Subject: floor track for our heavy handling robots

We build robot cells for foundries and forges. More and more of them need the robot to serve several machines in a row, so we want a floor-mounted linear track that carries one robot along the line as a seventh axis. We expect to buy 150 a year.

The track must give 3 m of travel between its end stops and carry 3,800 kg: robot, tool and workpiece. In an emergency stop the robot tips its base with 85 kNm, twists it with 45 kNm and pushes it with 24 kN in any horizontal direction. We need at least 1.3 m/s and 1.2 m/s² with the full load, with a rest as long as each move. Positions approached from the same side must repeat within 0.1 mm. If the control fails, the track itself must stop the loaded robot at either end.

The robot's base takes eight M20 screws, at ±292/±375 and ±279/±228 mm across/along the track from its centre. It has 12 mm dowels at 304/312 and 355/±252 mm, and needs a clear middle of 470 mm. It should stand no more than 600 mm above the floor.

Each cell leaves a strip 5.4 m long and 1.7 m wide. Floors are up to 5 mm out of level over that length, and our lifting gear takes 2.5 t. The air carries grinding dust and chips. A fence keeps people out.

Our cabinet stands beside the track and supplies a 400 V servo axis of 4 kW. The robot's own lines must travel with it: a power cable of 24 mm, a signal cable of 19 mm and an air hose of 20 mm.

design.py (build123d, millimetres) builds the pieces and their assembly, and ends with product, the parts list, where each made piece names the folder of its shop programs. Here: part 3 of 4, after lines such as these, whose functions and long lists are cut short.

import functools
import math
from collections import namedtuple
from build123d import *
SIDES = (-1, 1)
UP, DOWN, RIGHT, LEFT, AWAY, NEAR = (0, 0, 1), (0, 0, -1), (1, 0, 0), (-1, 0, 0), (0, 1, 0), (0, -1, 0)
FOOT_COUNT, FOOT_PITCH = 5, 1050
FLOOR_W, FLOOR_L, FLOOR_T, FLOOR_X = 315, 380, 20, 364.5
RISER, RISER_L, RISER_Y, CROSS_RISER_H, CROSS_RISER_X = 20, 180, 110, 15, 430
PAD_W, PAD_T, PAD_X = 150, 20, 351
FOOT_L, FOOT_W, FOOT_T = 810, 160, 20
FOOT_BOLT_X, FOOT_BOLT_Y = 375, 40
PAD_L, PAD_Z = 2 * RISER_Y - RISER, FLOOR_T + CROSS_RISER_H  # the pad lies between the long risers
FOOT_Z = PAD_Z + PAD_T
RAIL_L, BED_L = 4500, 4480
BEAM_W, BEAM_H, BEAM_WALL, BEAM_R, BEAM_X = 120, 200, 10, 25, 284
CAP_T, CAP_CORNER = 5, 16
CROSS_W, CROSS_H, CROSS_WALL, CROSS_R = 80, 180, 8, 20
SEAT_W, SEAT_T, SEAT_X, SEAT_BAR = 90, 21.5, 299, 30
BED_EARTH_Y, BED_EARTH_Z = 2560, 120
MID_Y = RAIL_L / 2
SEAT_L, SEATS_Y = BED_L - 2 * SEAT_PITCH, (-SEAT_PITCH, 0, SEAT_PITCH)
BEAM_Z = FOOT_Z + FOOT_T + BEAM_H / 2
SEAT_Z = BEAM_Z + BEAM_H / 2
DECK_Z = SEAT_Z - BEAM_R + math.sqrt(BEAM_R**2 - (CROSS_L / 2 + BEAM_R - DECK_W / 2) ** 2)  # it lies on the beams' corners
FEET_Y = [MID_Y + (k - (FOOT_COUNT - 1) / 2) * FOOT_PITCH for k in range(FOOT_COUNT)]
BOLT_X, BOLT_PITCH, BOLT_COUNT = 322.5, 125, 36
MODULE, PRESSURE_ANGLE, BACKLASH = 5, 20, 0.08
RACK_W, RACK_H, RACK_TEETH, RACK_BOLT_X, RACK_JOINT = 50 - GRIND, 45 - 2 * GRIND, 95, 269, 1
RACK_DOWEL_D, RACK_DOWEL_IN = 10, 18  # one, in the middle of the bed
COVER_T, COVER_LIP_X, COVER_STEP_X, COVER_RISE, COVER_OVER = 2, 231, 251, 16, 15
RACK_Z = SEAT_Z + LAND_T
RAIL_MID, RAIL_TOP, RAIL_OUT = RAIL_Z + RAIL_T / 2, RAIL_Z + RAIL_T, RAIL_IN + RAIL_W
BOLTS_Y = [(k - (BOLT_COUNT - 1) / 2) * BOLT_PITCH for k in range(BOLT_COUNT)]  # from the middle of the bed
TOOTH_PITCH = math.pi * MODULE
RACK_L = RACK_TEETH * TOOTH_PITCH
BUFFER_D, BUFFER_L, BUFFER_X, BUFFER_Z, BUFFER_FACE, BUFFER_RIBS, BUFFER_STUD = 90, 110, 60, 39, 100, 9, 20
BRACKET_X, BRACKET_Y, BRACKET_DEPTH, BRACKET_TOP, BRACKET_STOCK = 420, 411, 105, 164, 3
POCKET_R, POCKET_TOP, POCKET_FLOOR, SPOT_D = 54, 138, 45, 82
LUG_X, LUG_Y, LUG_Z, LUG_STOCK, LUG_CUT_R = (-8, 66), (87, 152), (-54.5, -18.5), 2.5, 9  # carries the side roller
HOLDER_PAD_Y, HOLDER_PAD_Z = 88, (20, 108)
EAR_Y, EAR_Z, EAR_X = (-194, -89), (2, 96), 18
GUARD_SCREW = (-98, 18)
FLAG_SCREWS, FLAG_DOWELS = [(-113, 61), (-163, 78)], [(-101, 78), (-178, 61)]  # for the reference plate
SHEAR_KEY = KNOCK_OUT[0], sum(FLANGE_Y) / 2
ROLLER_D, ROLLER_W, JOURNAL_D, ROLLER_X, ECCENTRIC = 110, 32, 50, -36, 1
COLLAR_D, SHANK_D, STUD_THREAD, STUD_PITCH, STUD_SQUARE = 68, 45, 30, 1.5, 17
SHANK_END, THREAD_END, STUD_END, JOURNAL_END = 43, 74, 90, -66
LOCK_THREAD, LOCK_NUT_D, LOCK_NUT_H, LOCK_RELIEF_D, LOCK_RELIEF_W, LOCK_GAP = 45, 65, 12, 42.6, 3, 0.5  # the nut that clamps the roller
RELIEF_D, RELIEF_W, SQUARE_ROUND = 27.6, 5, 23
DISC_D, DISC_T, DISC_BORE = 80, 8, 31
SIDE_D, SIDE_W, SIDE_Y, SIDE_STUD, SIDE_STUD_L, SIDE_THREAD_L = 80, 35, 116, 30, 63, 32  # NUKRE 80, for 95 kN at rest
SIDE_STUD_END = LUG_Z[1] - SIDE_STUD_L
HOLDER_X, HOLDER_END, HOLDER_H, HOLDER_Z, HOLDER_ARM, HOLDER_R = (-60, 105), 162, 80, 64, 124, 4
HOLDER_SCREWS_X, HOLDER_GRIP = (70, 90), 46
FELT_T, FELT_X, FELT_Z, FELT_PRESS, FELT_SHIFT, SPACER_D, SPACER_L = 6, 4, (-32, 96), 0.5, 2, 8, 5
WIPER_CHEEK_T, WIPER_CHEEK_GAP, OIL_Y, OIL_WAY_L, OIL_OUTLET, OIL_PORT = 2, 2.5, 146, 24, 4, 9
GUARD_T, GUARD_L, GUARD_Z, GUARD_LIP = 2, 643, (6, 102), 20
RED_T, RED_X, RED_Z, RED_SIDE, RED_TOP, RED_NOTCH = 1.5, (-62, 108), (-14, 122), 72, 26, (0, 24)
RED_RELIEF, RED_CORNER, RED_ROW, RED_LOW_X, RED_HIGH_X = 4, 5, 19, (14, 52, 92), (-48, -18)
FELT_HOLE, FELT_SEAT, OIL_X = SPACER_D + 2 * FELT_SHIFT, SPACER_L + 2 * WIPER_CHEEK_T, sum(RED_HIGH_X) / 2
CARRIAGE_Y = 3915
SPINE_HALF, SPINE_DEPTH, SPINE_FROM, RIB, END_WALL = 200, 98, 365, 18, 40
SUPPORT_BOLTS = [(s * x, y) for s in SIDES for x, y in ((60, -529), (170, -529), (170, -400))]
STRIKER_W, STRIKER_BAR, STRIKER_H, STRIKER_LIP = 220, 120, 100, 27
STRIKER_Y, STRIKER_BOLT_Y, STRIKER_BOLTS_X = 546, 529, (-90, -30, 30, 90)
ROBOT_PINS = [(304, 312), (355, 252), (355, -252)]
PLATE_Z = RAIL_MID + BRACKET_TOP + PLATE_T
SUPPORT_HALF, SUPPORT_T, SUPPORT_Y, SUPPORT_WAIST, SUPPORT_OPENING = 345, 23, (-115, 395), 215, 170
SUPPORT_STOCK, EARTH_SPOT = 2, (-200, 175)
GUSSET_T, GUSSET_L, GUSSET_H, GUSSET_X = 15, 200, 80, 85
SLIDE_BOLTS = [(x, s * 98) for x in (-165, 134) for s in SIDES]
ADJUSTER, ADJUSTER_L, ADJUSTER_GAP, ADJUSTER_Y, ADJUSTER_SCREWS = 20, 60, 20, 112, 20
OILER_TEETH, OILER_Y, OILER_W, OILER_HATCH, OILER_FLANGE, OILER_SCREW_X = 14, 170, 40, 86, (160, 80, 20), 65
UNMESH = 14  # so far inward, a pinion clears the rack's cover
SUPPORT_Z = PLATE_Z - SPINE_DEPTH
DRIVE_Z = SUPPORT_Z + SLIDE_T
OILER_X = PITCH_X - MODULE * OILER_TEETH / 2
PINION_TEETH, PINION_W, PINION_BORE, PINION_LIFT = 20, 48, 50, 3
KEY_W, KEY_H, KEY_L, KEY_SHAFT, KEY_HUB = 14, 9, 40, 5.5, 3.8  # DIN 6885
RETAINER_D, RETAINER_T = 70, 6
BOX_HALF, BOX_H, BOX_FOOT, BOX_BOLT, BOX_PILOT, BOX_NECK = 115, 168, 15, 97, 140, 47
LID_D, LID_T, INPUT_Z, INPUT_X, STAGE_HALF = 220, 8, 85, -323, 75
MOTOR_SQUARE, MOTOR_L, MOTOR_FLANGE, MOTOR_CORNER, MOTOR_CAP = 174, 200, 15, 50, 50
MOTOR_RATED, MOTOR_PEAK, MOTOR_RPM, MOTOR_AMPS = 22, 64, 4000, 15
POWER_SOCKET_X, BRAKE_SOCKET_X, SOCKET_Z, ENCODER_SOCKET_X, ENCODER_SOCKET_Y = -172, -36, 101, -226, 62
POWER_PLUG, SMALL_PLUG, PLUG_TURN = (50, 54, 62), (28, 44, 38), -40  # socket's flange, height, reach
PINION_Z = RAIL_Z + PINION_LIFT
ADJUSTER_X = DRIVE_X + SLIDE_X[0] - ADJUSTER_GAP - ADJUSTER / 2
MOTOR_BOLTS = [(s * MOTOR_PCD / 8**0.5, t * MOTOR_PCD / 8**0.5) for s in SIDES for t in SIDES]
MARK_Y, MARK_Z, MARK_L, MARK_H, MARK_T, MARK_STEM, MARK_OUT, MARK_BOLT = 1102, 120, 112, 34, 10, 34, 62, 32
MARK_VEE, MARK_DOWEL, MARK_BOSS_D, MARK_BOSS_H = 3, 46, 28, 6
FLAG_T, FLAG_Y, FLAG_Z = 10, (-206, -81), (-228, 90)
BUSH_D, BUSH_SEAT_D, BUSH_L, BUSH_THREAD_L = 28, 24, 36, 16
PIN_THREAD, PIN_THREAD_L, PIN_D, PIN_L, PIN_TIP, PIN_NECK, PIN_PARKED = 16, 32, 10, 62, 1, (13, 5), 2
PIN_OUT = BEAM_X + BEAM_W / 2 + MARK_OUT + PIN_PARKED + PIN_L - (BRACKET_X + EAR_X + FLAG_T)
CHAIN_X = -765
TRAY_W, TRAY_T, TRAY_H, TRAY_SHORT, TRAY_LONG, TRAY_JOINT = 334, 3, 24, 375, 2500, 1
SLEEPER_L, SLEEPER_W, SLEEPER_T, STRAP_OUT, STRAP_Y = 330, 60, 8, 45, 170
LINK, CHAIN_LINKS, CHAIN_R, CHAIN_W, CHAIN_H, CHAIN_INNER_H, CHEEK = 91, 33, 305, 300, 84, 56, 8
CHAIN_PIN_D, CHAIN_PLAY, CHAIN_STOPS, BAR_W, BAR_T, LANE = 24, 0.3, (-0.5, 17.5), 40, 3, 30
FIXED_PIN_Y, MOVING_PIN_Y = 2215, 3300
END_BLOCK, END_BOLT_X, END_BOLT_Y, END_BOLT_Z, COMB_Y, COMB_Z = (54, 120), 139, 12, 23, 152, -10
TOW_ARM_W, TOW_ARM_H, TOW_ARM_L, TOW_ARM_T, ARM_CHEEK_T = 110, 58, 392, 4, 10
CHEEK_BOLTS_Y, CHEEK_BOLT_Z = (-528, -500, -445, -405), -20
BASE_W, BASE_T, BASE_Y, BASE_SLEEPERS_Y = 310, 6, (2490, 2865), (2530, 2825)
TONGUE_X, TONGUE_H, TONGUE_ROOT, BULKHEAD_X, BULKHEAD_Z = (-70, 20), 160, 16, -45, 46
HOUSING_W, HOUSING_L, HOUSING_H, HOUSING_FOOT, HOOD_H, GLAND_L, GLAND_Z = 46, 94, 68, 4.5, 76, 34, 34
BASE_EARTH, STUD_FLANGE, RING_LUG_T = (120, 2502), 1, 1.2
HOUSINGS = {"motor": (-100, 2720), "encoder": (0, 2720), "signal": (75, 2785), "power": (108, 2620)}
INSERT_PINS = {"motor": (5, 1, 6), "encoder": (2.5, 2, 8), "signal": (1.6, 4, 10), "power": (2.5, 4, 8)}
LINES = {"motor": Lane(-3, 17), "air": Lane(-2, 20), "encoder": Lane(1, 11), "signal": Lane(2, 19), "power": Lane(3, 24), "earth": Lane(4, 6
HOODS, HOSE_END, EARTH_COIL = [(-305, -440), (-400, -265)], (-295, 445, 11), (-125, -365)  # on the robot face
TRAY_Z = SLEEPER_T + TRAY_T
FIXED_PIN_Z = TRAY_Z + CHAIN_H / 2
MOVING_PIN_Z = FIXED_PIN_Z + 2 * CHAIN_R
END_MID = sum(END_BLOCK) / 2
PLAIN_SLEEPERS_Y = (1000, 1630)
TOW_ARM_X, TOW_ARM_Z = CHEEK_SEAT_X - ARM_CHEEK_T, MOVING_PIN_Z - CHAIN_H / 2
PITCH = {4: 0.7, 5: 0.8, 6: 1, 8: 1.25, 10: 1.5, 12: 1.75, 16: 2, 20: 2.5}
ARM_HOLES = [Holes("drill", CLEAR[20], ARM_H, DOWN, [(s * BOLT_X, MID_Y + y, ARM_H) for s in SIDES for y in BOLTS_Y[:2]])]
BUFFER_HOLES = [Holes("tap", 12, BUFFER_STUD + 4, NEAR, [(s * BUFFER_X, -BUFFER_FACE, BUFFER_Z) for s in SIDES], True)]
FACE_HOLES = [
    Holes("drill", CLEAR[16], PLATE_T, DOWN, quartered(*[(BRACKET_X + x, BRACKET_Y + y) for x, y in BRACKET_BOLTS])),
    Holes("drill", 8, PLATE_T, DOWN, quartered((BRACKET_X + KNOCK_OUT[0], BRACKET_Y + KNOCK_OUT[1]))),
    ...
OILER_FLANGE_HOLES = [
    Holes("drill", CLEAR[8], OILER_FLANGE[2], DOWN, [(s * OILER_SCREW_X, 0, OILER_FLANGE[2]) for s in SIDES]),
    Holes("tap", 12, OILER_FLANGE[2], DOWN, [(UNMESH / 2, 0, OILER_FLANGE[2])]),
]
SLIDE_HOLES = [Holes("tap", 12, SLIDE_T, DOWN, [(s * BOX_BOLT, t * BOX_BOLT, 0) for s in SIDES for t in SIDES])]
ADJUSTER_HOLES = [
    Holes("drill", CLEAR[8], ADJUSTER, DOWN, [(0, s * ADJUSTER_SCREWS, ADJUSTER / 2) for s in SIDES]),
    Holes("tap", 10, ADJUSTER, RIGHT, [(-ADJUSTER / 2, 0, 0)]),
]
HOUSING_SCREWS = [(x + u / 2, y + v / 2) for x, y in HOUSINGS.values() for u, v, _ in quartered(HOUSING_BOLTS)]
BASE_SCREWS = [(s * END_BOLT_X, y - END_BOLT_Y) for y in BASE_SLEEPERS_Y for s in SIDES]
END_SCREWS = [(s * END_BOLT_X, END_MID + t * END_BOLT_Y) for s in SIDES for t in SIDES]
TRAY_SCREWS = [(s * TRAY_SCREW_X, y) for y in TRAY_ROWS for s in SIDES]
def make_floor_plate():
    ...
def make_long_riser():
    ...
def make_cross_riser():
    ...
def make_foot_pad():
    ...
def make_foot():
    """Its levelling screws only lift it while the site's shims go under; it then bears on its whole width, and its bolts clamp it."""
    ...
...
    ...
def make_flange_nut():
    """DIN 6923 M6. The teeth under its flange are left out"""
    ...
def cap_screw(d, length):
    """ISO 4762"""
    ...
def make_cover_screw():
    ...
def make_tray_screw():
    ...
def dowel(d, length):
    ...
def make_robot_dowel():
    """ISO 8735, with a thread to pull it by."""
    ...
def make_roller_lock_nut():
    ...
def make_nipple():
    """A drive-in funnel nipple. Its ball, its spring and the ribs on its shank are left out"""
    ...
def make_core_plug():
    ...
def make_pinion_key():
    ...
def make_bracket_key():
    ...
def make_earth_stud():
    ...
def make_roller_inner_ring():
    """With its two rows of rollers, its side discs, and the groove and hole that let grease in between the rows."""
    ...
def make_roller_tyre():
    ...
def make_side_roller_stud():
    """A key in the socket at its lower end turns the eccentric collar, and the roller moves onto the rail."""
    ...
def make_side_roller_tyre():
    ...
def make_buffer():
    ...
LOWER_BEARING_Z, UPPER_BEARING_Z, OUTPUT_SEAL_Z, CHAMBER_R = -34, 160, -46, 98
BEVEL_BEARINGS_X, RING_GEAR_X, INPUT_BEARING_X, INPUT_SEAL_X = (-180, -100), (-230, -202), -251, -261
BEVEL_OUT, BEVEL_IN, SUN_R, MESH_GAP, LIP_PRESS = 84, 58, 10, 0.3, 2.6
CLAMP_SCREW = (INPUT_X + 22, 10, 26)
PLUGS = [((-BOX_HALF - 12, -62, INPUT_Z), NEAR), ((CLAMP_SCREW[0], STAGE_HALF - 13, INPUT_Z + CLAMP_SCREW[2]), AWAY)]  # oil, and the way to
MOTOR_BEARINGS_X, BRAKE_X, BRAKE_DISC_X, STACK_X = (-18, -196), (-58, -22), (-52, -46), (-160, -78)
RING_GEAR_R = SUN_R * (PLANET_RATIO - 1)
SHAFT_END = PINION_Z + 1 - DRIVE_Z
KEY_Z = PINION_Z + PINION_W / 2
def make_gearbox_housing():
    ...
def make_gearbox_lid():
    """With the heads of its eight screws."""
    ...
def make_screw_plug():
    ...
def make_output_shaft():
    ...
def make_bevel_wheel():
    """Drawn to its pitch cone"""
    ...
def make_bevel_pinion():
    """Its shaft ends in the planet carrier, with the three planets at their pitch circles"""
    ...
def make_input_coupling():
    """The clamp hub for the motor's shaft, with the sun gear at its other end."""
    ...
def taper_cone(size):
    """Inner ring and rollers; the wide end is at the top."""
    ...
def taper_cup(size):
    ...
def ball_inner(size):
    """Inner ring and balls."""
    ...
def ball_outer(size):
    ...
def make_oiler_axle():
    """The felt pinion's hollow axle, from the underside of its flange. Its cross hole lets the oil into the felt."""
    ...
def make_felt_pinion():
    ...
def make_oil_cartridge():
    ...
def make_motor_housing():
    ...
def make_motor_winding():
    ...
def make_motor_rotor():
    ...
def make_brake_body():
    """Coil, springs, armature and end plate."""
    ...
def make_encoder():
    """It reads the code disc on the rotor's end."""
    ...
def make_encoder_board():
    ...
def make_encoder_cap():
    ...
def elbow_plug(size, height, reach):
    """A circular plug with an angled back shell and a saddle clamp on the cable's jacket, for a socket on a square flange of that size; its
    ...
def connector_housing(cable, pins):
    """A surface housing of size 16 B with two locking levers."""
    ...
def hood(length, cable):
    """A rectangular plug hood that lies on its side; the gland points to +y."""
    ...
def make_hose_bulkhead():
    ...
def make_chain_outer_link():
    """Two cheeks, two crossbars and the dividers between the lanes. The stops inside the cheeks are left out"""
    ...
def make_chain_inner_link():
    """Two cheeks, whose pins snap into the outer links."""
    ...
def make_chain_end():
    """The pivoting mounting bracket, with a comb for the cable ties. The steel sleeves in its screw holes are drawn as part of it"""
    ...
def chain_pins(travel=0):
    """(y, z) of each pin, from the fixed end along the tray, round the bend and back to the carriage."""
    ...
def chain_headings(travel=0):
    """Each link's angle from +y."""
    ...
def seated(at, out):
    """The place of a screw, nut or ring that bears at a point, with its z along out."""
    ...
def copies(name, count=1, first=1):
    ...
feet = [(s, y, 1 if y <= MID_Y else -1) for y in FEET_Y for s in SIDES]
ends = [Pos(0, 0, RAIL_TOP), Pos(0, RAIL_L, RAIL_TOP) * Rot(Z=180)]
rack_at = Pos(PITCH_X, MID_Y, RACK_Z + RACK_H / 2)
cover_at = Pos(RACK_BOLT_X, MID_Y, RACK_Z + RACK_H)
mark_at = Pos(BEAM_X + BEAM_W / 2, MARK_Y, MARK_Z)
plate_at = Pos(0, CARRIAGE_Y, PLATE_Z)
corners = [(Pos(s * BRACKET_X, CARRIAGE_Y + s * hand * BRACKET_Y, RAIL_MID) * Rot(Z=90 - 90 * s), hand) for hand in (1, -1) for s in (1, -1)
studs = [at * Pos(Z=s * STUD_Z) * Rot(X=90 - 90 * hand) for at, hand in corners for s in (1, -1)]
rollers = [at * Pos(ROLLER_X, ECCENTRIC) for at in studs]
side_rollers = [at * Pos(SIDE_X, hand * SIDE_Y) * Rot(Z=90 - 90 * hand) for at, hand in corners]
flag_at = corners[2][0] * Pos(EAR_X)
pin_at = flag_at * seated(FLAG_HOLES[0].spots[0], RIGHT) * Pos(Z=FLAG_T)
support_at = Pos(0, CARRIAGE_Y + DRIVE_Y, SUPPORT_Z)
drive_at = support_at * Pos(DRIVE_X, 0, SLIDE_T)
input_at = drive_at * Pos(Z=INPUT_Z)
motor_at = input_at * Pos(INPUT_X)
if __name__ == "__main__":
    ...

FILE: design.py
    adjuster_at = support_at * Pos(ADJUSTER_X, ADJUSTER_Y, ADJUSTER / 2)
    oiler_at = support_at * Pos(OILER_X, OILER_Y)
    hatch_at = oiler_at * Pos(-UNMESH / 2)
    tray_at = Pos(CHAIN_X, 0, TRAY_Z)
    bulkhead_at = tray_at * seated((BULKHEAD_X, BASE_Y[1] - BASE_T, BULKHEAD_Z), NEAR)
    chain_ends = [Pos(CHAIN_X, FIXED_PIN_Y, FIXED_PIN_Z), Pos(CHAIN_X, MOVING_PIN_Y, MOVING_PIN_Z)]
    links = [Pos(CHAIN_X, y, z) * Rot(X=heading) for (y, z), heading in zip(chain_pins(), chain_headings())]
    sleepers_y = [TRAY_SHORT, *PLAIN_SLEEPERS_Y, FIXED_PIN_Y + END_MID, *BASE_SLEEPERS_Y]
    power_plug_at = motor_at * Pos(POWER_SOCKET_X, 0, SOCKET_Z) * Rot(Z=PLUG_TURN)
    brake_plug_at = motor_at * Pos(BRAKE_SOCKET_X, 0, SOCKET_Z) * Rot(Z=PLUG_TURN)
    encoder_plug_at = motor_at * Plane((ENCODER_SOCKET_X, ENCODER_SOCKET_Y, 0), x_dir=(1, 0, 1), z_dir=AWAY).location
    power_hood_at, signal_hood_at = (plate_at * Pos(*spot) for spot in HOODS)

    def meshed(place, teeth):
        """Turns a pinion so that its teeth stand in the rack's gaps."""
        to_gap = (MID_Y + RACK_L / 2 - place.position.Y) % TOOTH_PITCH
        return Rot(Z=math.degrees(to_gap / (MODULE * teeth / 2)))

    shaft_at = drive_at * meshed(drive_at, PINION_TEETH)
    pinion_at = shaft_at * Pos(Z=PINION_Z - DRIVE_Z)

    def placed(piece, places):
        return [place * piece for place in places]

    def housing(name):
        return tray_at * Pos(*HOUSINGS[name], BASE_T) * connector_housing(LINES[name].d, INSERT_PINS[name])

    assembly = Compound(children=[
        *placed(make_floor_plate(), [Pos(s * FLOOR_X, y) for s, y, _ in feet]),  # Floor plate
        *placed(make_long_riser(), [Pos(s * FLOOR_X, y + t * RISER_Y, FLOOR_T) for s, y, _ in feet for t in SIDES]),  # Long riser
        *placed(make_cross_riser(), [Pos(s * CROSS_RISER_X, y, FLOOR_T) for s, y, _ in feet]),  # Cross riser
        *placed(make_foot_pad(), [Pos(s * PAD_X, y, PAD_Z + PAD_T / 2) * Rot(90 - 90 * t, 90 - 90 * s) for s, y, t in feet]),  # Foot pad
        *placed(make_foot(), [Pos(0, y, FOOT_Z) * Rot(Z=90 - 90 * t) for _, y, t in feet[::2]]),  # Foot
        *placed(hex_bolt(20, 47, 40, 3), [Pos(s * FOOT_BOLT_X, y - t * FOOT_BOLT_Y, FOOT_Z + FOOT_T) for s, y, t in feet]),  # Foot bolt
        *placed(hex_bolt(20, 60), [Pos(s * FOOT_BOLT_X, y + t * FOOT_BOLT_Y, FOOT_Z + 60) for s, y, t in feet]),  # Levelling screw
        *placed(ring(21, 37, 3), [Pos(s * FOOT_BOLT_X, y + t * FOOT_BOLT_Y, FOOT_Z + FOOT_T) for s, y, t in feet]),  # Levelling washer
        *placed(nut(20, 30, 18), [Pos(s * FOOT_BOLT_X, y + t * FOOT_BOLT_Y, FOOT_Z + FOOT_T + 3) for s, y, t in feet]),  # Levelling nut
        Pos(-BEAM_X, MID_Y, BEAM_Z) * make_left_beam(),  # Left beam-1
        Pos(BEAM_X, MID_Y, BEAM_Z) * make_right_beam(),  # Right beam-1
        *placed(make_cross_member(), [Pos(0, y, DECK_Z - CROSS_H / 2) for y in FEET_Y]),  # Cross member
        *placed(make_beam_cap(), [Pos(s * BEAM_X, MID_Y + t * (BED_L - CAP_T) / 2, BEAM_Z) for t in SIDES for s in SIDES]),  # Beam cap
        Pos(0, MID_Y, DECK_Z) * make_deck(),  # Deck-1
        *placed(make_left_rail_seat(), [Pos(-SEAT_X, MID_Y + y, SEAT_Z) for y in SEATS_Y]),  # Left rail seat
        *placed(make_right_rail_seat(), [Pos(SEAT_X, MID_Y + y, SEAT_Z) for y in SEATS_Y[::2]]),  # Right rail seat
        Pos(SEAT_X, MID_Y, SEAT_Z) * make_dowelled_rail_seat(),  # Dowelled rail seat-1
        *placed(make_rail(), [Pos(s * BOLT_X, MID_Y, RAIL_MID) * Rot(Z=90 - 90 * s) for s in (1, -1)]),  # Rail
        *placed(hex_bolt(20, 48, 35, 2), [Pos(s * BOLT_X, MID_Y + y, RAIL_TOP) for s in SIDES for y in BOLTS_Y[2:-2]]),  # Rail bolt
        *placed(make_end_rack(), [rack_at * Pos(Y=s * RACK_L) * Rot(X=90 - 90 * s) for s in SIDES]),  # End rack
        rack_at * make_middle_rack(),  # Middle rack-1
        Pos(RACK_BOLT_X, MID_Y, RACK_Z - RACK_DOWEL_IN) * dowel(RACK_DOWEL_D, 60),  # Rack dowel-1
        cover_at * make_near_rack_cover(),  # Near rack cover-1
        cover_at * make_far_rack_cover(),  # Far rack cover-1
        *placed(hex_bolt(12, 68, 24, 2), [cover_at * Pos(0, y, COVER_T) for y in BOLTS_Y]),  # Rack bolt
        *placed(make_stop_bracket(), ends),  # Stop bracket
        *placed(hex_bolt(20, 85, 45, 5), [at * Pos(spot) for at in ends for spot in ARM_HOLES[0].spots]),  # Stop bolt
        *placed(make_buffer(), [at * seated(spot, AWAY) for at in ends for spot in BUFFER_HOLES[0].spots]),  # Buffer
        mark_at * make_reference_block(),  # Reference block-1
        *placed(cap_screw(6, 20), [mark_at * seated((MARK_T, s * MARK_BOLT, 0), RIGHT) for s in SIDES]),  # Reference block screw
        *placed(dowel(5, 20), [mark_at * seated((MARK_T, s * MARK_DOWEL, 0), LEFT) for s in SIDES]),  # Reference dowel
        plate_at * make_carriage_plate(),  # Carriage plate-1
        *placed(make_robot_dowel(), [plate_at * Pos(x, y, -20) for x, y in ROBOT_PINS]),  # Robot dowel
        *placed(hex_bolt(8, 14, 17, 2), [support_at * Pos(*EARTH_SPOT), seated((-BEAM_X - BEAM_W / 2, BED_EARTH_Y, BED_EARTH_Z), LEFT)]),  # Earth screw
        *placed(make_right_hand_roller_bracket(), [at for at, _ in corners[:2]]),  # Right-hand roller bracket
        *placed(make_left_hand_roller_bracket(), [at for at, _ in corners[2:]]),  # Left-hand roller bracket
        *placed(make_bracket_key(), [at * Pos(SHEAR_KEY[0], hand * SHEAR_KEY[1], BRACKET_TOP) for at, hand in corners]),  # Bracket key
        *placed(hex_bolt(16, 61, 39, 4), [plate_at * Pos(spot) for spot in FACE_HOLES[0].spots]),  # Bracket bolt
        *placed(make_eccentric_stud(), studs),  # Eccentric stud
        *placed(make_stud_disc(), [at * seated((POCKET_FLOOR, 0, 0), RIGHT) for at in studs]),  # Stud disc
        *placed(nut(STUD_THREAD, 46, 15), [at * seated((POCKET_FLOOR + DISC_T, 0, 0), RIGHT) for at in studs]),  # Stud nut
        *placed(make_roller_inner_ring(), rollers),  # Track roller inner ring
        *placed(make_roller_tyre(), rollers),  # Track roller
        *placed(make_roller_lock_nut(), [at * seated((-ROLLER_W / 2, 0, 0), LEFT) for at in rollers]),  # Roller lock nut
        *placed(make_nipple(), [at * seated((STUD_END, 0, 0), RIGHT) for at in studs]),  # Grease nipple
        *placed(make_core_plug(), [at * seated((JOURNAL_END, 0, 0), LEFT) for at in studs]),  # Core plug
        *placed(make_side_roller_stud(), side_rollers),  # Side roller stud
        *placed(make_side_roller_tyre(), side_rollers),  # Side roller
        *placed(ring(31, 56, 4), [at * seated((0, 0, LUG_Z[0]), DOWN) for at in side_rollers]),  # Side roller washer
        *placed(nut(SIDE_STUD, 46, 15), [at * seated((0, 0, LUG_Z[0] - 4), DOWN) for at in side_rollers]),  # Side roller nut
        *placed(make_wiper_holder(), [at * Pos(Z=HOLDER_Z) * Rot(X=90 - 90 * hand) for at, hand in corners]),  # Wiper holder
        *placed(cap_screw(8, 60), [at * seated((x, hand * (HOLDER_PAD_Y + HOLDER_GRIP), HOLDER_Z), (0, hand, 0)) for at, hand in corners for x in HOLDER_SCREWS_X]),  # Holder screw
        *placed(make_felt_wiper(), [at * Pos(Y=hand * (HOLDER_END - FELT_SEAT / 2)) for at, hand in corners]),  # Felt wiper
        *placed(make_wiper_cheek(), [at * Pos(Y=hand * (HOLDER_END - FELT_SEAT / 2 + s * (SPACER_L + WIPER_CHEEK_T) / 2)) for at, hand in corners for s in SIDES]),  # Wiper cheek
        *placed(make_nipple(), [at * Pos(OIL_X, hand * OIL_Y, HOLDER_Z + HOLDER_H / 2) for at, hand in corners]),  # Oil nipple
        *placed(ring(5.3, SPACER_D, SPACER_L), [at * seated((x, hand * (HOLDER_END - WIPER_CHEEK_T), HOLDER_Z + RED_ROW), (0, -hand, 0)) for at, hand in corners for x in RED_HIGH_X]),  # Felt spacer
        *placed(make_right_hand_corner_cover(), [at * Pos(Y=HOLDER_END) for at, _ in corners[:2]]),  # Right-hand corner cover
        *placed(make_left_hand_corner_cover(), [at * Pos(Y=-HOLDER_END) for at, _ in corners[2:]]),  # Left-hand corner cover
        *placed(make_cover_screw(), [at * seated((x, hand * (HOLDER_END + RED_T), z), (0, hand, 0)) for at, hand in corners for x, z in corner_cover_screws()]),  # Cover screw
        *placed(make_side_guard(), [at * Pos(EAR_X, -BRACKET_Y) for at, _ in corners[:2]]),  # Side guard
        *placed(hex_bolt(8, 16), [at * seated((EAR_X + GUARD_T, hand * GUARD_SCREW[0], GUARD_SCREW[1]), RIGHT) for at, hand in corners]),  # Guard screw
        flag_at * make_reference_plate(),  # Reference plate-1

        *placed(cap_screw(8, 25), [flag_at * seated((FLAG_T, -y, z), RIGHT) for y, z in FLAG_SCREWS]),  # Reference plate screw
        *placed(dowel(8, 28), [flag_at * seated((FLAG_T, -y, z), LEFT) for y, z in FLAG_DOWELS]),  # Reference plate dowel
        pin_at * make_reference_bush(),  # Reference bush-1
        pin_at * nut(PIN_THREAD, 24, 14.8),  # Reference pin nut-1
        pin_at * Pos(Z=PIN_OUT) * make_reference_pin(),  # Reference pin-1
        support_at * make_drive_support(),  # Drive support-1
        support_at * Pos(Y=SUPPORT_Y[0]) * make_apron(),  # Apron-1
        *placed(make_gusset(), [support_at * Pos(s * GUSSET_X, SUPPORT_Y[0], -SUPPORT_T) for s in SIDES]),  # Gusset
        *placed(hex_bolt(16, 52, 30, 3), [plate_at * seated((x, y, -SPINE_DEPTH - SUPPORT_T), DOWN) for x, y in SUPPORT_BOLTS]),  # Support bolt
        plate_at * Pos(0, STRIKER_Y, -SPINE_DEPTH) * make_rear_striker(),  # Rear striker-1
        *placed(hex_bolt(16, 127, 30, 3), [plate_at * seated((x, STRIKER_BOLT_Y, -SPINE_DEPTH - STRIKER_H), DOWN) for x in STRIKER_BOLTS_X]),  # Striker bolt
        drive_at * make_gearbox_plate(),  # Gearbox plate-1
        *placed(hex_bolt(16, 42, 34, 3), [drive_at * Pos(x, y) for x, y in SLIDE_BOLTS]),  # Gearbox plate bolt
        adjuster_at * make_adjuster_block(),  # Adjuster block-1
        *placed(cap_screw(8, 35), [adjuster_at * Pos(spot) for spot in ADJUSTER_HOLES[0].spots]),  # Adjuster block screw
        adjuster_at * seated((ADJUSTER / 2 + ADJUSTER_GAP - 55, 0, 0), LEFT) * hex_bolt(10, 55),  # Mesh screw-1
        adjuster_at * seated((-ADJUSTER / 2, 0, 0), LEFT) * nut(10, 16, 8.4),  # Mesh screw nut-1
        drive_at * make_gearbox_housing(),  # Gearbox housing-1
        drive_at * make_gearbox_lid(),  # Gearbox lid-1
        *placed(make_screw_plug(), [drive_at * seated(*plug) for plug in PLUGS]),  # Screw plug
        shaft_at * make_output_shaft(),  # Output shaft-1
        drive_at * make_bevel_wheel(),  # Bevel wheel-1
        drive_at * Pos(Z=OUTPUT_SEAL_Z) * ring(60 - LIP_PRESS, 80, 8),  # Output seal-1
        drive_at * Pos(Z=LOWER_BEARING_Z) * taper_cup("30212"),  # Lower output bearing cup-1
        drive_at * Pos(Z=LOWER_BEARING_Z) * taper_cone("30212"),  # Lower output bearing cone-1
        drive_at * seated((0, 0, UPPER_BEARING_Z), DOWN) * taper_cup("30210"),  # Upper output bearing cup-1
        drive_at * seated((0, 0, UPPER_BEARING_Z), DOWN) * taper_cone("30210"),  # Upper output bearing cone-1
        input_at * make_bevel_pinion(),  # Bevel pinion and planets-1
        *placed(taper_cup("30208"), [input_at * seated((x - s * 20, 0, 0), (s, 0, 0)) for x, s in zip(BEVEL_BEARINGS_X, SIDES)]),  # Bevel bearing cup
        *placed(taper_cone("30208"), [input_at * seated((x - s * 20, 0, 0), (s, 0, 0)) for x, s in zip(BEVEL_BEARINGS_X, SIDES)]),  # Bevel bearing cone
        input_at * seated((RING_GEAR_X[0], 0, 0), RIGHT) * ring(2 * RING_GEAR_R, 136, 27),  # Ring gear-1
        input_at * make_input_coupling(),  # Input coupling and sun-1
        input_at * seated(CLAMP_SCREW, AWAY) * cap_screw(8, 25),  # Clamp screw-1
        input_at * seated((INPUT_BEARING_X, 0, 0), RIGHT) * ball_outer("6010"),  # Input bearing outer ring-1
        input_at * seated((INPUT_BEARING_X, 0, 0), RIGHT) * ball_inner("6010"),  # Input bearing inner ring-1
        input_at * seated((INPUT_SEAL_X, 0, 0), RIGHT) * ring(50 - LIP_PRESS, 72, 8),  # Input seal-1
        *placed(hex_bolt(12, 33, 24, 2), [drive_at * Pos(x, y, BOX_FOOT) for x, y, _ in SLIDE_HOLES[0].spots]),  # Gearbox bolt
        pinion_at * make_pinion(),  # Pinion-1
        pinion_at * Pos(PINION_BORE / 2 - KEY_SHAFT, 0, PINION_W / 2) * make_pinion_key(),  # Pinion key-1
        pinion_at * Pos(Z=-RETAINER_T) * make_pinion_retainer(),  # Pinion retainer-1
        pinion_at * seated((0, 0, -RETAINER_T), DOWN) * hex_bolt(12, 28, 24, 2),  # Pinion screw-1
        motor_at * make_motor_housing(),  # Motor housing-1
        motor_at * make_motor_winding(),  # Motor stator-1
        motor_at * make_motor_rotor(),  # Motor rotor-1
        motor_at * seated((MOTOR_BEARINGS_X[0], 0, 0), RIGHT) * ball_outer("6208"),  # Motor front bearing outer ring-1
        motor_at * seated((MOTOR_BEARINGS_X[0], 0, 0), RIGHT) * ball_inner("6208"),  # Motor front bearing inner ring-1
        motor_at * seated((MOTOR_BEARINGS_X[1], 0, 0), RIGHT) * ball_outer("6206"),  # Motor rear bearing outer ring-1
        motor_at * seated((MOTOR_BEARINGS_X[1], 0, 0), RIGHT) * ball_inner("6206"),  # Motor rear bearing inner ring-1
        motor_at * make_brake_body(),  # Brake-1
        motor_at * seated((BRAKE_DISC_X[0], 0, 0), RIGHT) * ring(40, 122, 6),  # Brake disc-1
        motor_at * make_encoder(),  # Encoder-1
        motor_at * Pos(-MOTOR_L - 24) * make_encoder_board(),  # Encoder board-1
        motor_at * make_encoder_cap(),  # Encoder cap-1
        *placed(cap_screw(12, 30), [motor_at * seated((-MOTOR_FLANGE, y, z), LEFT) for y, z in MOTOR_BOLTS]),  # Motor screw
        power_plug_at * elbow_plug(*POWER_PLUG),  # Power plug-1
        brake_plug_at * elbow_plug(*SMALL_PLUG),  # Brake plug-1
        encoder_plug_at * elbow_plug(*SMALL_PLUG),  # Encoder plug-1
        hatch_at * make_oiler_flange(),  # Oiler flange-1
        *placed(cap_screw(8, 35), [hatch_at * Pos(spot) for spot in OILER_FLANGE_HOLES[0].spots]),  # Oiler flange screw
        oiler_at * make_oiler_axle(),  # Felt pinion axle-1
        oiler_at * Pos(Z=KEY_Z - SUPPORT_Z) * meshed(oiler_at, OILER_TEETH) * make_felt_pinion(),  # Felt pinion-1
        oiler_at * Pos(Z=OILER_FLANGE[2]) * make_oil_cartridge(),  # Oil cartridge-1
        *placed(make_tray_sleeper(), [Pos(CHAIN_X, y) for y in sleepers_y]),  # Tray sleeper
        Pos(CHAIN_X, STRAP_Y) * make_tray_strap(),  # Tray strap-1
        Pos(CHAIN_X, 0, SLEEPER_T) * make_short_tray(),  # Short tray-1
        Pos(CHAIN_X, TRAY_SHORT, SLEEPER_T) * make_long_tray(),  # Long tray-1
        *placed(make_tray_screw(), [tray_at * Pos(x, y) for x, y in TRAY_SCREWS]),  # Tray screw
        tray_at * Pos(Y=BASE_Y[0]) * make_connector_bracket(),  # Connector bracket-1
        *placed(cap_screw(6, 16), [tray_at * Pos(x, y, BASE_T) for x, y in BASE_SCREWS]),  # Connector bracket screw
        tray_at * Pos(*BASE_EARTH, BASE_T) * make_earth_stud(),  # Earth stud-1
        tray_at * Pos(*BASE_EARTH, BASE_T + STUD_FLANGE + RING_LUG_T) * make_flange_nut(),  # Earth nut-1
        housing("motor"),  # Motor socket-1
        housing("encoder"),  # Encoder socket-1
        housing("signal"),  # Robot signal socket-1
        housing("power"),  # Robot power socket-1
        *placed(cap_screw(5, 10), [tray_at * Pos(x, y, BASE_T + HOUSING_FOOT) for x, y in HOUSING_SCREWS]),  # Socket screw
        bulkhead_at * make_hose_bulkhead(),  # Hose bulkhead-1
        bulkhead_at * seated((0, 0, -BASE_T), DOWN) * nut(20, 30, 10),  # Bulkhead nut-1
        power_hood_at * hood(120, LINES["power"].d),  # Robot power plug-1
        signal_hood_at * hood(60, LINES["signal"].d),  # Robot signal plug-1
        plate_at * Pos(TOW_ARM_X) * make_arm_cheek(),  # Arm cheek-1
        *placed(hex_bolt(10, 28, 20, 2), [plate_at * seated((TOW_ARM_X, y, CHEEK_BOLT_Z), LEFT) for y in CHEEK_BOLTS_Y]),  # Arm bolt
        Pos(TOW_ARM_X, MOVING_PIN_Y + END_MID, TOW_ARM_Z) * make_tow_arm(),  # Tow arm-1
        *placed(make_chain_end(), chain_ends),  # Energy chain end
        *placed(cap_screw(6, 75), [chain_ends[0] * Pos(x, y, END_BOLT_Z) for x, y in END_SCREWS]),  # Fixed end screw
        *placed(cap_screw(6, 80), [chain_ends[1] * Pos(x, y, END_BOLT_Z) for x, y in END_SCREWS]),  # Moving end screw
        *placed(make_flange_nut(), [chain_ends[1] * seated((x, y, -CHAIN_H / 2 - TOW_ARM_T), DOWN) for x, y in END_SCREWS]),  # Moving end nut
        *placed(make_chain_outer_link(), links[::2]),  # Energy chain outer link
        *placed(make_chain_inner_link(), links[1::2]),  # Energy chain inner link
    ])

    GREY, BLACK, RED = "#767a7e paint", "#1b1b1d paint", "#e8382f paint"
    S235, S355, C45, ALLOY, SHEET, IRON = "mild steel S235", "structural steel S355", "steel C45", "alloy steel 42CrMo4", "steel DC01", "ductile iron"
    GEARBOX = "right-angle planetary and bevel servo gearbox, ratio 14, 1100 N m, oil-filled"
    MOTOR = "AC servo motor 400 V 4 kW 4000 rpm, 22 N m at stall, 64 N m peak, flange 174, with 24 V brake of 35 N m, absolute encoder and thermistor"
    CHAIN = "energy chain 56 x 250, pitch 91, radius 300, with dividers and mounting brackets"
    ROLLER, SIDE_ROLLER = "yoke track roller bearing NUTR 50110, greased", "stud track roller bearing NUKRE 80 with eccentric collar, greased"
    OILER = "felt lubrication pinion, module 5, 14 teeth, with axle M12"

    def made(name, material, finish=GREY, **more):
        return {name: {"folder": name.lower().replace(" ", "_").replace("-", "_"), "material": material, "finish": finish, **more}}

    def thread(d, start, end, male=True, pitch=None):
        return {"male": male, "d": d, "pitch": pitch or PITCH[d], "from": list(start), "to": list(end)}

    def axial(d, z0, z1, male=True, pitch=None):
        return thread(d, (0, 0, z0), (0, 0, z1), male, pitch)

    def bought(name, material, finish, grams, *threads):
        return {"bought": name, "material": material, "finish": finish, "grams": grams, "threads": list(threads)}

    def standard(name, finish="zinc steel"):
        return {"bought": name, "finish": finish}

    def washer_bolt(d, length, washer, grams, finish=GREY):
        return bought(f"hexagon bolt M{d}x{length} 10.9 with captive washer, ISO 10644", "steel", finish, grams, axial(d, 0, washer - length))

    def steel_part(unit, grams, *threads):
        return bought(unit, "steel", "bright steel", grams, *threads)

    def socket(use):
        return bought(f"heavy-duty connector 16 B, surface housing with {use} male insert and gland", "aluminium", "#c4c6c6 paint", 480)

    gearbox = {
        "Gearbox housing": bought(GEARBOX, "aluminium", BLACK, 19000, *[thread(12, (INPUT_X, y, INPUT_Z + z), (INPUT_X + 22, y, INPUT_Z + z), False) for y, z in MOTOR_BOLTS]),
        "Gearbox lid": bought(GEARBOX, "aluminium", BLACK, 1600),
        "Screw plug": bought(GEARBOX, "steel", BLACK, 30),
        "Output shaft": steel_part(GEARBOX, 6500, axial(12, SHAFT_END, SHAFT_END + 28, False)),
        "Bevel wheel": steel_part(GEARBOX, 3500),
        "Output seal": bought(GEARBOX, "rubber NBR", "black rubber", 30),
        "Lower output bearing cup": steel_part(GEARBOX, 300),
        "Lower output bearing cone": steel_part(GEARBOX, 590),
        "Upper output bearing cup": steel_part(GEARBOX, 180),
        "Upper output bearing cone": steel_part(GEARBOX, 360),
        "Bevel pinion and planets": steel_part(GEARBOX, 4200),
        "Bevel bearing cup": steel_part(GEARBOX, 140),
        "Bevel bearing cone": steel_part(GEARBOX, 280),
        "Ring gear": steel_part(GEARBOX, 680),
        "Input coupling and sun": steel_part(GEARBOX, 1250, thread(8, (CLAMP_SCREW[0], -1, CLAMP_SCREW[2]), (CLAMP_SCREW[0], -20, CLAMP_SCREW[2]), False)),
        "Clamp screw": steel_part(GEARBOX, 15, axial(8, 0, -25)),
        "Input bearing outer ring": steel_part(GEARBOX, 130),
        "Input bearing inner ring": steel_part(GEARBOX, 130),
        "Input seal": bought(GEARBOX, "rubber NBR", "black rubber", 25),
    }
    motor = {
        "Motor housing": bought(MOTOR, "aluminium", BLACK, 11500, *[thread(d, (x, 0, SOCKET_Z), (x, 0, SOCKET_Z + 14), pitch=1.5) for d, x in ((36, POWER_SOCKET_X), (20, BRAKE_SOCKET_X))]),
        "Motor stator": bought(MOTOR, "copper", "copper", 7500),
        "Motor rotor": steel_part(MOTOR, 6700),
        "Motor front bearing outer ring": steel_part(MOTOR, 180),
        "Motor front bearing inner ring": steel_part(MOTOR, 190),
        "Motor rear bearing outer ring": steel_part(MOTOR, 100),
        "Motor rear bearing inner ring": steel_part(MOTOR, 100),
        "Brake": bought(MOTOR, "steel", "zinc steel", 3500),
        "Brake disc": bought(MOTOR, "steel", "blackened steel", 400),
        "Encoder": bought(MOTOR, "aluminium", "aluminium", 110),
        "Encoder board": bought(MOTOR, "FR4", "green plastic", 15),
        "Encoder cap": bought(MOTOR, "PBT-GF30", "#d02038 plastic", 380, thread(20, (ENCODER_SOCKET_X, ENCODER_SOCKET_Y, 0), (ENCODER_SOCKET_X, ENCODER_SOCKET_Y + 14, 0), pitch=1.5)),
    }
    pieces = {
        **made("Floor plate", S235), **made("Long riser", S235), **made("Cross riser", S235), **made("Foot pad", S355), **made("Foot", S355),
        **made("Left beam", S355), **made("Right beam", S355), **made("Cross member", S355), **made("Beam cap", S235), **made("Deck", S235),
        **made("Left rail seat", S355), **made("Right rail seat", S355), **made("Dowelled rail seat", S355), **made("Rail", ALLOY, "steel"),
        **made("End rack", C45, "blackened steel"), **made("Middle rack", C45, "blackened steel"),
        **made("Near rack cover", SHEET), **made("Far rack cover", SHEET), **made("Stop bracket", IRON), **made("Reference block", S235, "blackened steel"),
        **made("Carriage plate", IRON), **made("Right-hand roller bracket", IRON), **made("Left-hand roller bracket", IRON),
        **made("Eccentric stud", ALLOY, "blackened steel", threads=[
            thread(STUD_THREAD, (SHANK_END + RELIEF_W, 0, 0), (THREAD_END, 0, 0), pitch=STUD_PITCH),
            thread(LOCK_THREAD, (stud_journal_corners()[2][0], ECCENTRIC, 0), (JOURNAL_END, ECCENTRIC, 0), pitch=STUD_PITCH)]),
        **made("Reference pin", C45, "zinc steel", threads=[axial(PIN_THREAD, -PIN_NECK[1], -PIN_THREAD_L)]),
        **made("Reference bush", C45, "blackened steel", threads=[axial(PIN_THREAD, 0, -BUSH_THREAD_L, False)]),
        **made("Wiper cheek", SHEET, "blackened steel"), **made("Oiler flange", S235, "blackened steel"),
        **made("Stud disc", C45, "blackened steel"), **made("Wiper holder", "aluminium 6061-T6", "black anodised aluminium"), **made("Felt wiper", "felt", "grey felt"),
        **made("Right-hand corner cover", SHEET, RED), **made("Left-hand corner cover", SHEET, RED), **made("Side guard", SHEET),
        **made("Reference plate", S355, BLACK), **made("Drive support", S235), **made("Apron", S235), **made("Gusset", S235), **made("Rear striker", S235),
        **made("Gearbox plate", S235, BLACK), **made("Adjuster block", S235, "blackened steel"),
        **made("Pinion retainer", S235, "blackened steel"),
        **made("Tray sleeper", S235), **made("Tray strap", S235), **made("Short tray", SHEET), **made("Long tray", SHEET),
        **made("Connector bracket", S235, "#45484b paint"), **made("Arm cheek", S235, BLACK), **made("Tow arm", S235, BLACK),
        **gearbox,
        **motor,
        "Pinion": bought("spur pinion module 5, 20 teeth, case-hardened and ground to quality 6, bore 50 with DIN 6885 keyway", "case-hardening steel 16MnCr5", "bright steel", 2130),
        "Buffer": bought("ribbed polyurethane buffer 90 x 110, stud M12", "rubber", "#767a7e rubber", 950, axial(12, 0, -BUFFER_STUD)),
        "Track roller inner ring": steel_part(ROLLER, 560),
        "Track roller": steel_part(ROLLER, 1200),
        "Side roller stud": steel_part(SIDE_ROLLER, 1090, axial(SIDE_STUD, SIDE_STUD_END + SIDE_THREAD_L, SIDE_STUD_END, pitch=STUD_PITCH)),
        "Side roller": steel_part(SIDE_ROLLER, 690),
        "Roller lock nut": bought("self-locking slotted shaft nut M45x1.5", "steel", "zinc steel", 150, axial(LOCK_THREAD, 0, LOCK_NUT_H, False, STUD_PITCH)),
        **dict.fromkeys(("Stud nut", "Side roller nut"), bought("thin hexagon nut ISO 8675 M30x1.5", "steel", "blackened steel", 125, axial(STUD_THREAD, 0, 15, False, STUD_PITCH))),
        "Side roller washer": bought("plain washer 31 x 56 x 4 for M30, 300 HV", "steel", "blackened steel", 54),
        **dict.fromkeys(("Grease nipple", "Oil nipple"), bought("drive-in funnel lubricating nipple DIN 3405, shank 6", "steel", "blackened steel", 1.5)),
        "Core plug": bought("press-in sealing cap DIN 443 12", "steel", "zinc steel", 2),
        "Robot dowel": bought("pull dowel pin 12 x 45 with extractor thread, ISO 8735", "steel", GREY, 37),
        "Pinion key": bought("parallel key DIN6885 A 14 x 9 x 40, steel C45", C45, "bright steel", 36),
        "Bracket key": bought("parallel key DIN6885 A 28 x 16 x 200, steel C45", C45, "bright steel", 680),
        "Felt spacer": bought("round spacer M5 x 5, bore 5.3, outside 8", "steel", "zinc steel", 1),
        "Felt pinion axle": steel_part(OILER, 220, axial(12, 0, 10)),
        "Felt pinion": bought(OILER, "felt", "grey felt", 90),
        "Oil cartridge": bought("single-point lubricator 60 ml, M12", "PET", "black plastic", 120, axial(12, 0, -9)),
        "Energy chain end": bought(CHAIN, "PA6-GF30", "#202022 plastic", 520),
        "Energy chain outer link": bought(CHAIN, "PA6-GF30", "#202022 plastic", 520),
        "Energy chain inner link": bought(CHAIN, "PA6-GF30", "#202022 plastic", 230),
        "Power plug": bought("circular elbow plug, size 22, 4 pins, 46 A, with screen ring and cable clamp", "aluminium", "#3a3c30 paint", 260, axial(36, 0, 14, False, 1.5)),
        "Brake plug": bought("circular elbow plug, size 10, 2 pins, with screen ring and cable clamp", "aluminium", "#3a3c30 paint", 60, axial(20, 0, 14, False, 1.5)),
        "Encoder plug": bought("circular elbow plug, size 10, 10 pins, with screen ring and cable clamp", "aluminium", BLACK, 60, axial(20, 0, 14, False, 1.5)),
        "Motor socket": socket("4 + 2 pin 80 A"),
        "Encoder socket": socket("16 pin 16 A"),
        "Robot signal socket": socket("40 pin 10 A"),
        "Robot power socket": socket("32 pin 16 A"),
        "Robot power plug": bought("heavy-duty connector hood 24 B with insert and gland", "aluminium", "#c4c6c6 paint", 520),
        "Robot signal plug": bought("heavy-duty connector hood 6 B with insert and gland", "aluminium", "#c4c6c6 paint", 280),
        "Hose bulkhead": bought("bulkhead hose fitting M20x1.5 for 13 mm hose", "steel", "zinc steel", 140, axial(20, 0, -24, pitch=1.5)),
        "Foot bolt": washer_bolt(20, 50, 3, 205, "zinc steel"),
        "Rail bolt": washer_bolt(20, 50, 2, 200),
        "Rack bolt": washer_bolt(12, 70, 2, 78),
        "Stop bolt": washer_bolt(20, 90, 5, 325),
        "Bracket bolt": washer_bolt(16, 65, 4, 160),
        "Support bolt": washer_bolt(16, 55, 3, 125, "zinc steel"),
        "Striker bolt": washer_bolt(16, 130, 3, 230, "zinc steel"),
        "Gearbox plate bolt": washer_bolt(16, 45, 3, 115, "blackened steel"),
        "Gearbox bolt": washer_bolt(12, 35, 2, 50, "blackened steel"),
        "Arm bolt": washer_bolt(10, 30, 2, 31, "zinc steel"),
        "Pinion screw": bought("hexagon bolt M12x30 10.9 with captive ribbed lock washer", "steel", "zinc steel", 46, axial(12, 0, -28)),
        "Earth screw": bought("earth screw M8x16 with captive serrated lock washer", "steel", "zinc steel", 14, axial(8, 0, -14)),
        "Earth stud": bought("weld stud M6 x 16, ISO 13918 PT, steel 4.8, copper plated", S235, "copper plated steel", 3, axial(6, 2, 16)),
        **dict.fromkeys(("Earth nut", "Moving end nut"), bought("serrated flange nut M6, class 8, zinc plated, DIN 6923", "steel", "zinc steel", 4, axial(6, 0, 6, False))),
        "Levelling screw": standard("ISO4017 M20x60"),
        "Levelling washer": standard("ISO7089 M20"),
        "Levelling nut": standard("ISO4032 M20"),
        "Rack dowel": standard("ISO2338 10x60", "bright steel"),
        "Reference dowel": standard("ISO2338 5x20", "bright steel"),
        "Reference plate dowel": standard("ISO2338 8x28", "blackened steel"),
        "Reference block screw": standard("ISO4762 M6x20", "blackened steel"),
        "Holder screw": standard("ISO4762 M8x60"),
        "Cover screw": standard("ISO7380 M5x20", "blackened steel"),
        "Guard screw": standard("ISO4017 M8x16", GREY),
        "Reference plate screw": standard("ISO4762 M8x25", "blackened steel"),
        "Reference pin nut": standard("ISO4032 M16"),
        "Adjuster block screw": standard("ISO4762 M8x35", "blackened steel"),
        "Oiler flange screw": standard("ISO4762 M8x35", "blackened steel"),
        "Mesh screw": standard("ISO4017 M10x55", "blackened steel"),
        "Mesh screw nut": standard("ISO4032 M10", "blackened steel"),
        "Motor screw": standard("ISO4762 M12x30", "blackened steel"),
        "Tray screw": standard("ISO10642 M4x10", GREY),
        "Connector bracket screw": standard("ISO4762 M6x16"),
        "Socket screw": standard("ISO4762 M5x10"),
        "Bulkhead nut": standard("ISO4035 M20x1.5"),
        "Fixed end screw": standard("ISO4762 M6x75"),
        "Moving end screw": standard("ISO4762 M6x80"),
    }

    def first(*names):
        return [f"{name}-1" for name in names]

    gearbox_copies = [*first(*gearbox), "Screw plug-2", "Bevel bearing cup-2", "Bevel bearing cone-2"]
    brackets = [*copies("Right-hand roller bracket", 2), *copies("Left-hand roller bracket", 2)]
    corner_covers = [*copies("Right-hand corner cover", 2), *copies("Left-hand corner cover", 2)]
    link_copies = [f"Energy chain {'inner' if k % 2 else 'outer'} link-{k // 2 + 1}" for k in range(CHAIN_LINKS)]
    sockets = first("Motor socket", "Encoder socket", "Robot signal socket", "Robot power socket")
    robot_ends = first("Robot power plug", "Robot signal plug")
    shafts = {
        "pinion": first("Pinion", "Pinion key", "Pinion retainer", "Pinion screw", "Output shaft", "Bevel wheel", "Lower output bearing cone", "Upper output bearing cone"),
        "bevel pinion": ["Bevel pinion and planets-1", *copies("Bevel bearing cone", 2)],
        "rotor": first("Motor rotor", "Motor front bearing inner ring", "Motor rear bearing inner ring", "Brake disc", "Input coupling and sun", "Clamp screw", "Input bearing inner ring"),
        "felt pinion": ["Felt pinion-1"],
    }
    carriage = [
        *first("Carriage plate", "Earth screw", "Reference plate", "Reference bush", "Reference pin", "Reference pin nut", "Drive support", "Apron", "Rear striker", "Gearbox plate",
               "Adjuster block", "Mesh screw", "Mesh screw nut", "Power plug", "Brake plug", "Encoder plug", "Oiler flange", "Felt pinion axle", "Oil cartridge", "Arm cheek", "Tow arm"),
        *brackets, *corner_covers, *robot_ends, "Energy chain end-2",
        *[copy for name, count in {
            "Robot dowel": 3, "Bracket key": 4, "Bracket bolt": 16, "Eccentric stud": 8, "Stud disc": 8, "Stud nut": 8, "Track roller inner ring": 8,
            "Roller lock nut": 8, "Grease nipple": 8, "Core plug": 8, "Wiper cheek": 8, "Oil nipple": 4, "Oiler flange screw": 2,
            "Side roller stud": 4, "Side roller washer": 4, "Side roller nut": 4, "Wiper holder": 4, "Holder screw": 8, "Felt wiper": 4, "Felt spacer": 8, "Cover screw": 20,
            "Reference plate screw": 2, "Reference plate dowel": 2, "Gusset": 2, "Support bolt": 6, "Striker bolt": 4, "Gearbox plate bolt": 4, "Adjuster block screw": 2, "Gearbox bolt": 4,
            "Side guard": 2, "Guard screw": 4, "Motor screw": 4, "Arm bolt": 4, "Moving end screw": 4, "Moving end nut": 4}.items() for copy in copies(name, count)],
        *[copy for copy in (*gearbox_copies, *first(*motor)) if not any(copy in shaft for shaft in shafts.values())],
    ]
    wheels = [(f"roller {k + 1}", f"Track roller-{k + 1}", f"Rail-{k // 2 % 2 + 1}", at, RIGHT) for k, at in enumerate(rollers)]
    wheels += [(f"side roller {k + 1}", f"Side roller-{k + 1}", f"Rail-{k % 2 + 1}", at, UP) for k, at in enumerate(side_rollers)]

    beams = first("Left beam", "Right beam")
    seats = copies("Left rail seat", 3), [*copies("Right rail seat", 2), "Dowelled rail seat-1"]
    welds = [  # MAG fillet welds
        *[(f"Long riser-{k + 1}", f"{other}-{k // 2 + 1}") for k in range(4 * FOOT_COUNT) for other in ("Floor plate", "Foot pad")],
        *[(f"Cross riser-{k + 1}", f"{other}-{k + 1}") for k in range(2 * FOOT_COUNT) for other in ("Floor plate", "Foot pad")],
        *[(copy, beam) for beam in beams for copy in (*copies("Foot", FOOT_COUNT), *copies("Cross member", FOOT_COUNT), "Deck-1")],
        *zip(copies("Beam cap", 4), 2 * beams),
        *[(seat, beam) for row, beam in zip(seats, beams) for seat in row],
        *[(gusset, other) for gusset in copies("Gusset", 2) for other in first("Apron", "Drive support")],
        first("Apron", "Drive support"),
        first("Tow arm", "Arm cheek"),
    ]

    def spins(name, place, axis):
        return {"name": name, "type": "hinge", "on": "carriage", "moves": name, "at": list(place.position), "axis": axis}

    def put(names, way=UP, travel=100):
        return {"put": [names] if isinstance(names, str) else names, "from": way, "travel": travel}

    def group(name, *steps):
        return {"group": name, "steps": list(steps)}

    def roller_unit(k):
        """A bracket with its three rollers."""
        inward, outward = (LEFT, RIGHT) if k % 2 == 0 else (RIGHT, LEFT)
        pair = range(2 * k + 1, 2 * k + 3)
        return group(
            f"roller unit {k + 1}", put(brackets[k]), put(copies("Eccentric stud", 2, pair[0]), inward, 160),
            put(copies("Stud disc", 2, pair[0]), outward), put(copies("Stud nut", 2, pair[0]), outward),
            *[put([f"Track roller inner ring-{n}", f"Track roller-{n}"], inward) for n in pair], put(copies("Roller lock nut", 2, pair[0]), inward),
            put(copies("Core plug", 2, pair[0]), inward), put(copies("Grease nipple", 2, pair[0]), outward),
            {"put": [f"Side roller stud-{k + 1}", f"Side roller-{k + 1}"], "path": [[0, 0, SIDE_STUD_L + 1], [0, 100 * corner_ways[k][1], 0]]},
            put(f"Side roller washer-{k + 1}", DOWN), put(f"Side roller nut-{k + 1}", DOWN))

    def corner_dress(k):
        """A wiper and its cover. Felt and cheeks go over the rail from its side."""
        way = corner_ways[k]

        def over_rail(copy):
            return {"put": [copy], "path": [[0, 20 * way[1], 0], [-200 if k % 2 else 200, 0, 0]]}

        return [group(f"holder {k + 1}", put(f"Wiper holder-{k + 1}"), put(f"Oil nipple-{k + 1}")), put(f"@holder {k + 1}", way), put(copies("Holder screw", 2, 2 * k + 1), way),
                over_rail(f"Wiper cheek-{2 * k + 1}"), over_rail(f"Felt wiper-{k + 1}"), put(copies("Felt spacer", 2, 2 * k + 1), way), over_rail(f"Wiper cheek-{2 * k + 2}"),
                put(corner_covers[k], way), put(copies("Cover screw", 5, 5 * k + 1), way)]

    def end_stop(k, inward):
        return [group(f"stop {k + 1}", put(f"Stop bracket-{k + 1}"), put(copies("Buffer", 2, 2 * k + 1), inward)), put(f"@stop {k + 1}"), put(copies("Stop bolt", 4, 4 * k + 1))]

    corner_ways, into_mesh = [AWAY, NEAR, NEAR, AWAY], [[-UNMESH, 0, 0], [0, 0, 300]]
    order = [
        put(copies("Floor plate", 10)), put(copies("Long riser", 20)), put(copies("Cross riser", 10)), put(copies("Foot pad", 10)),
        group("bed", put(copies("Foot", FOOT_COUNT)), put(beams), put(copies("Cross member", FOOT_COUNT), UP, 250), put("Deck-1"),
              *map(put, seats), put(copies("Beam cap", 2), NEAR), put(copies("Beam cap", 2, 3), AWAY)),
        put("@bed"), put(copies("Levelling washer", 10), UP, 250), put(copies("Levelling nut", 10), UP, 250),
        put(copies("Levelling screw", 10), UP, 250), put(copies("Foot bolt", 10), UP, 300),
        put("Reference block-1", RIGHT), put(copies("Reference block screw", 2), RIGHT), put(copies("Reference dowel", 2), RIGHT), put("Earth screw-2", LEFT),
        put(copies("Rail", 2)), put(copies("Rail bolt", 2 * BOLT_COUNT - 8)),
        put("Middle rack-1"), put("Rack dowel-1"), put(copies("End rack", 2)),
        put("Near rack cover-1"), put("Far rack cover-1"), put(copies("Rack bolt", BOLT_COUNT)),
        *[roller_unit(k) for k in range(4)],
        group("support", put("Drive support-1"), put("Apron-1", NEAR), put(copies("Gusset", 2), DOWN)),
        group("carriage", put("Carriage plate-1"), put(copies("Robot dowel", 3)), put(copies("Bracket key", 4), DOWN),
              put("@support", DOWN), put(copies("Support bolt", 6), DOWN), put("Rear striker-1", DOWN), put(copies("Striker bolt", 4), DOWN, 150),
              *[put(f"@roller unit {k + 1}", DOWN) for k in range(4)], put(copies("Bracket bolt", 16))),
        *end_stop(1, NEAR), put("@carriage", NEAR, RAIL_L + 100),
        group("drive", put(gearbox_copies), put("Gearbox plate-1", DOWN, 160),
              *[{"put": [f"Gearbox bolt-{k + 1}"], "path": [[0, 0, 40], [0, y, 0]]} for k, (_, y, _) in enumerate(SLIDE_HOLES[0].spots)],
              put("Pinion key-1", tuple(pinion_at.x_axis.direction)), put("Pinion-1", DOWN), put("Pinion retainer-1", DOWN), put("Pinion screw-1", DOWN),
              put(first(*motor), LEFT), put(copies("Motor screw", 4), LEFT, 300)),
        {"put": ["@drive"], "path": into_mesh},  # lowered clear of the rack's cover, then pushed into mesh
        group("adjuster", put("Adjuster block-1"), put("Mesh screw nut-1", LEFT), put("Mesh screw-1", LEFT)),
        put("@adjuster", UP, 250), put(copies("Adjuster block screw", 2), UP, 250), put(copies("Gearbox plate bolt", 4), UP, 250),
        group("oiler", put("Oiler flange-1"), put(first("Felt pinion axle", "Felt pinion"), DOWN)),
        {"put": ["@oiler"], "path": into_mesh}, put(copies("Oiler flange screw", 2), UP, 250), put("Oil cartridge-1", UP, 250),
        *[step for k in range(4) for step in corner_dress(k)],
        put("Side guard-1", RIGHT, 150), put(first("Guard screw") + ["Guard screw-3"], RIGHT, 150),
        put("Side guard-2", LEFT, 150), put(["Guard screw-2", "Guard screw-4"], LEFT, 150),
        group("reference pin", put("Reference pin-1"), put("Reference pin nut-1", LEFT)),
        group("reference", put("Reference plate-1"), put("Reference bush-1", LEFT), put("@reference pin", RIGHT)),
        put(copies("Reference plate dowel", 2), RIGHT, 150), put("@reference", RIGHT, 150), put(copies("Reference plate screw", 2), RIGHT, 150),
        *end_stop(0, AWAY),
        group("tow arm", put("Arm cheek-1"), put("Tow arm-1", LEFT)), put("@tow arm", LEFT), put(copies("Arm bolt", 4), LEFT),
        put([*copies("Tray sleeper", len(sleepers_y)), "Tray strap-1"]), put("Short tray-1"), put("Long tray-1"), put(copies("Tray screw", len(TRAY_SCREWS))),
        group("connector bracket", put("Connector bracket-1"), put("Earth stud-1")),
        put("@connector bracket"), put(copies("Connector bracket screw", 4)), put("Hose bulkhead-1", NEAR, 40), put("Bulkhead nut-1", AWAY),
        put([*copies("Energy chain end", 2), *link_copies], UP, 800),
        put([*copies("Fixed end screw", 4), *copies("Moving end screw", 4)], UP, 120), put(copies("Moving end nut", 4), DOWN),
        put(sockets), put(copies("Socket screw", len(HOUSING_SCREWS))), put(first("Power plug", "Brake plug")), put("Encoder plug-1", AWAY, 30), put(robot_ends), put(first("Earth screw", "Earth nut")),
    ]

    # Electrics. The 400 V three-phase supply with its fuses and residual current device, the amplifier and the two-channel stop circuit are in the
    # robot's cabinet, which is left out. On a stop, or when the cell's gate opens, it brakes the axis, removes the torque and drops the brake;
    # the cell's fence is the guard of carriage, rack and pinion. From the sockets at the tray's end:
    #   servo amplifier, 3 x 400 V, 15 A and 44 A peak -> motor cable, cores 1 to 4 -> power plug
    #   brake output, 24 V, 1.2 A                      -> motor cable, cores 5 and 6 -> brake plug
    #   encoder supply, 5 V, 0.3 A, and serial data    -> encoder cable -> encoder plug; the data carry the winding's temperature
    #   the robot's motors, its signals and its air    -> their own lines, which end on the plate until a robot is fitted
    #   protective earth                               -> earth stud -> earth wire -> drive support; a second lead from the cabinet -> the bed's earth screw
    # The motor cable forks in a shrink boot into two jacketed, screened tails; its screen runs on in them to the shells of both plugs.
    def on_plate(*points):
        return [[x, CARRIAGE_Y + y, PLATE_Z + z] for x, y, z in points]

    def cable_exit(place, at, out):
        start = (place * Pos(at)).position
        return {"at": list(start), "out": list((place * Pos(at) * Pos(out)).position - start)}

    def base_end(name, copy, amps):
        return {"on": copy, "drawn": copy, "by": "heavy-duty", "amps": amps, **cable_exit(tray_at * Pos(*HOUSINGS[name], BASE_T), (0, -HOUSING_L / 2 - GLAND_L, GLAND_Z), NEAR)}

    def plug_end(on, copy, by, place, sizes):
        return {"on": on, "drawn": copy, "by": by, **cable_exit(place, (sizes[2], 0, sizes[1]), RIGHT)}

    def hood_end(copy, place, amps):
        return {"on": copy, "drawn": copy, "by": "heavy-duty", "amps": amps, **cable_exit(place, (0, GLAND_L, HOUSING_W / 2), AWAY)}

    def harness(title, name, ends, to_chain, beyond, holds=None, **contents):
        """A line from its base end to the fixed comb, through its lane of the chain, and on from the moving comb."""
        lane, d = LINES[name]
        ties = {hold: {"tie": f"Energy chain end-{k + 1}", "at": list((chain_ends[k] * Pos(lane * LANE, COMB_Y, COMB_Z + d / 2)).position), "along": NEAR}
                for k, hold in enumerate(("fixed", "moving"))}
        through = {"via": ["fixed", CHAIN_LINKS * LINK + 2 * COMB_Y + 4, "moving"], "chain": True}
        return {"name": title, "ends": ends, "holds": {**ties, **(holds or {})}, "runs": [["base", to_chain, "fixed"], through, *beyond], **contents}

    def led(length, points, end):
        return ["moving", length, *on_plate(*points), end]

    def coiled(lengths, dip, arch, points, rim, along):
        """A robot line's spare length, tied into a coil round the plate's opening."""
        holds = {name: {"at": on_plate(spot)[0], "along": way, "body": "carriage"} for name, spot, way in (("arch", arch, RIGHT), ("rim", rim, along))}
        coil = {"via": ["arch", lengths[1], *on_plate(*points), "rim"], "cover": "white ties"}
        return [led(lengths[0], dip, "arch"), coil, ["rim", lengths[2], "robot"]], holds

    earth_coil = [tuple(Vector(*EARTH_COIL, 4) + Vector(80 + 0.6 * k).rotate(Axis.Z, 120 - 30 * k)) for k in range(54)]  # spare length, until a robot is fitted
    phases = [("U", "black"), ("V", "brown"), ("W", "grey")]
    power_cores = [*[[net, str(k + 1), str(k + 1), colour, MOTOR_AMPS] for k, (net, colour) in enumerate(phases)], ["PE", "4", "4", "green-yellow"]]
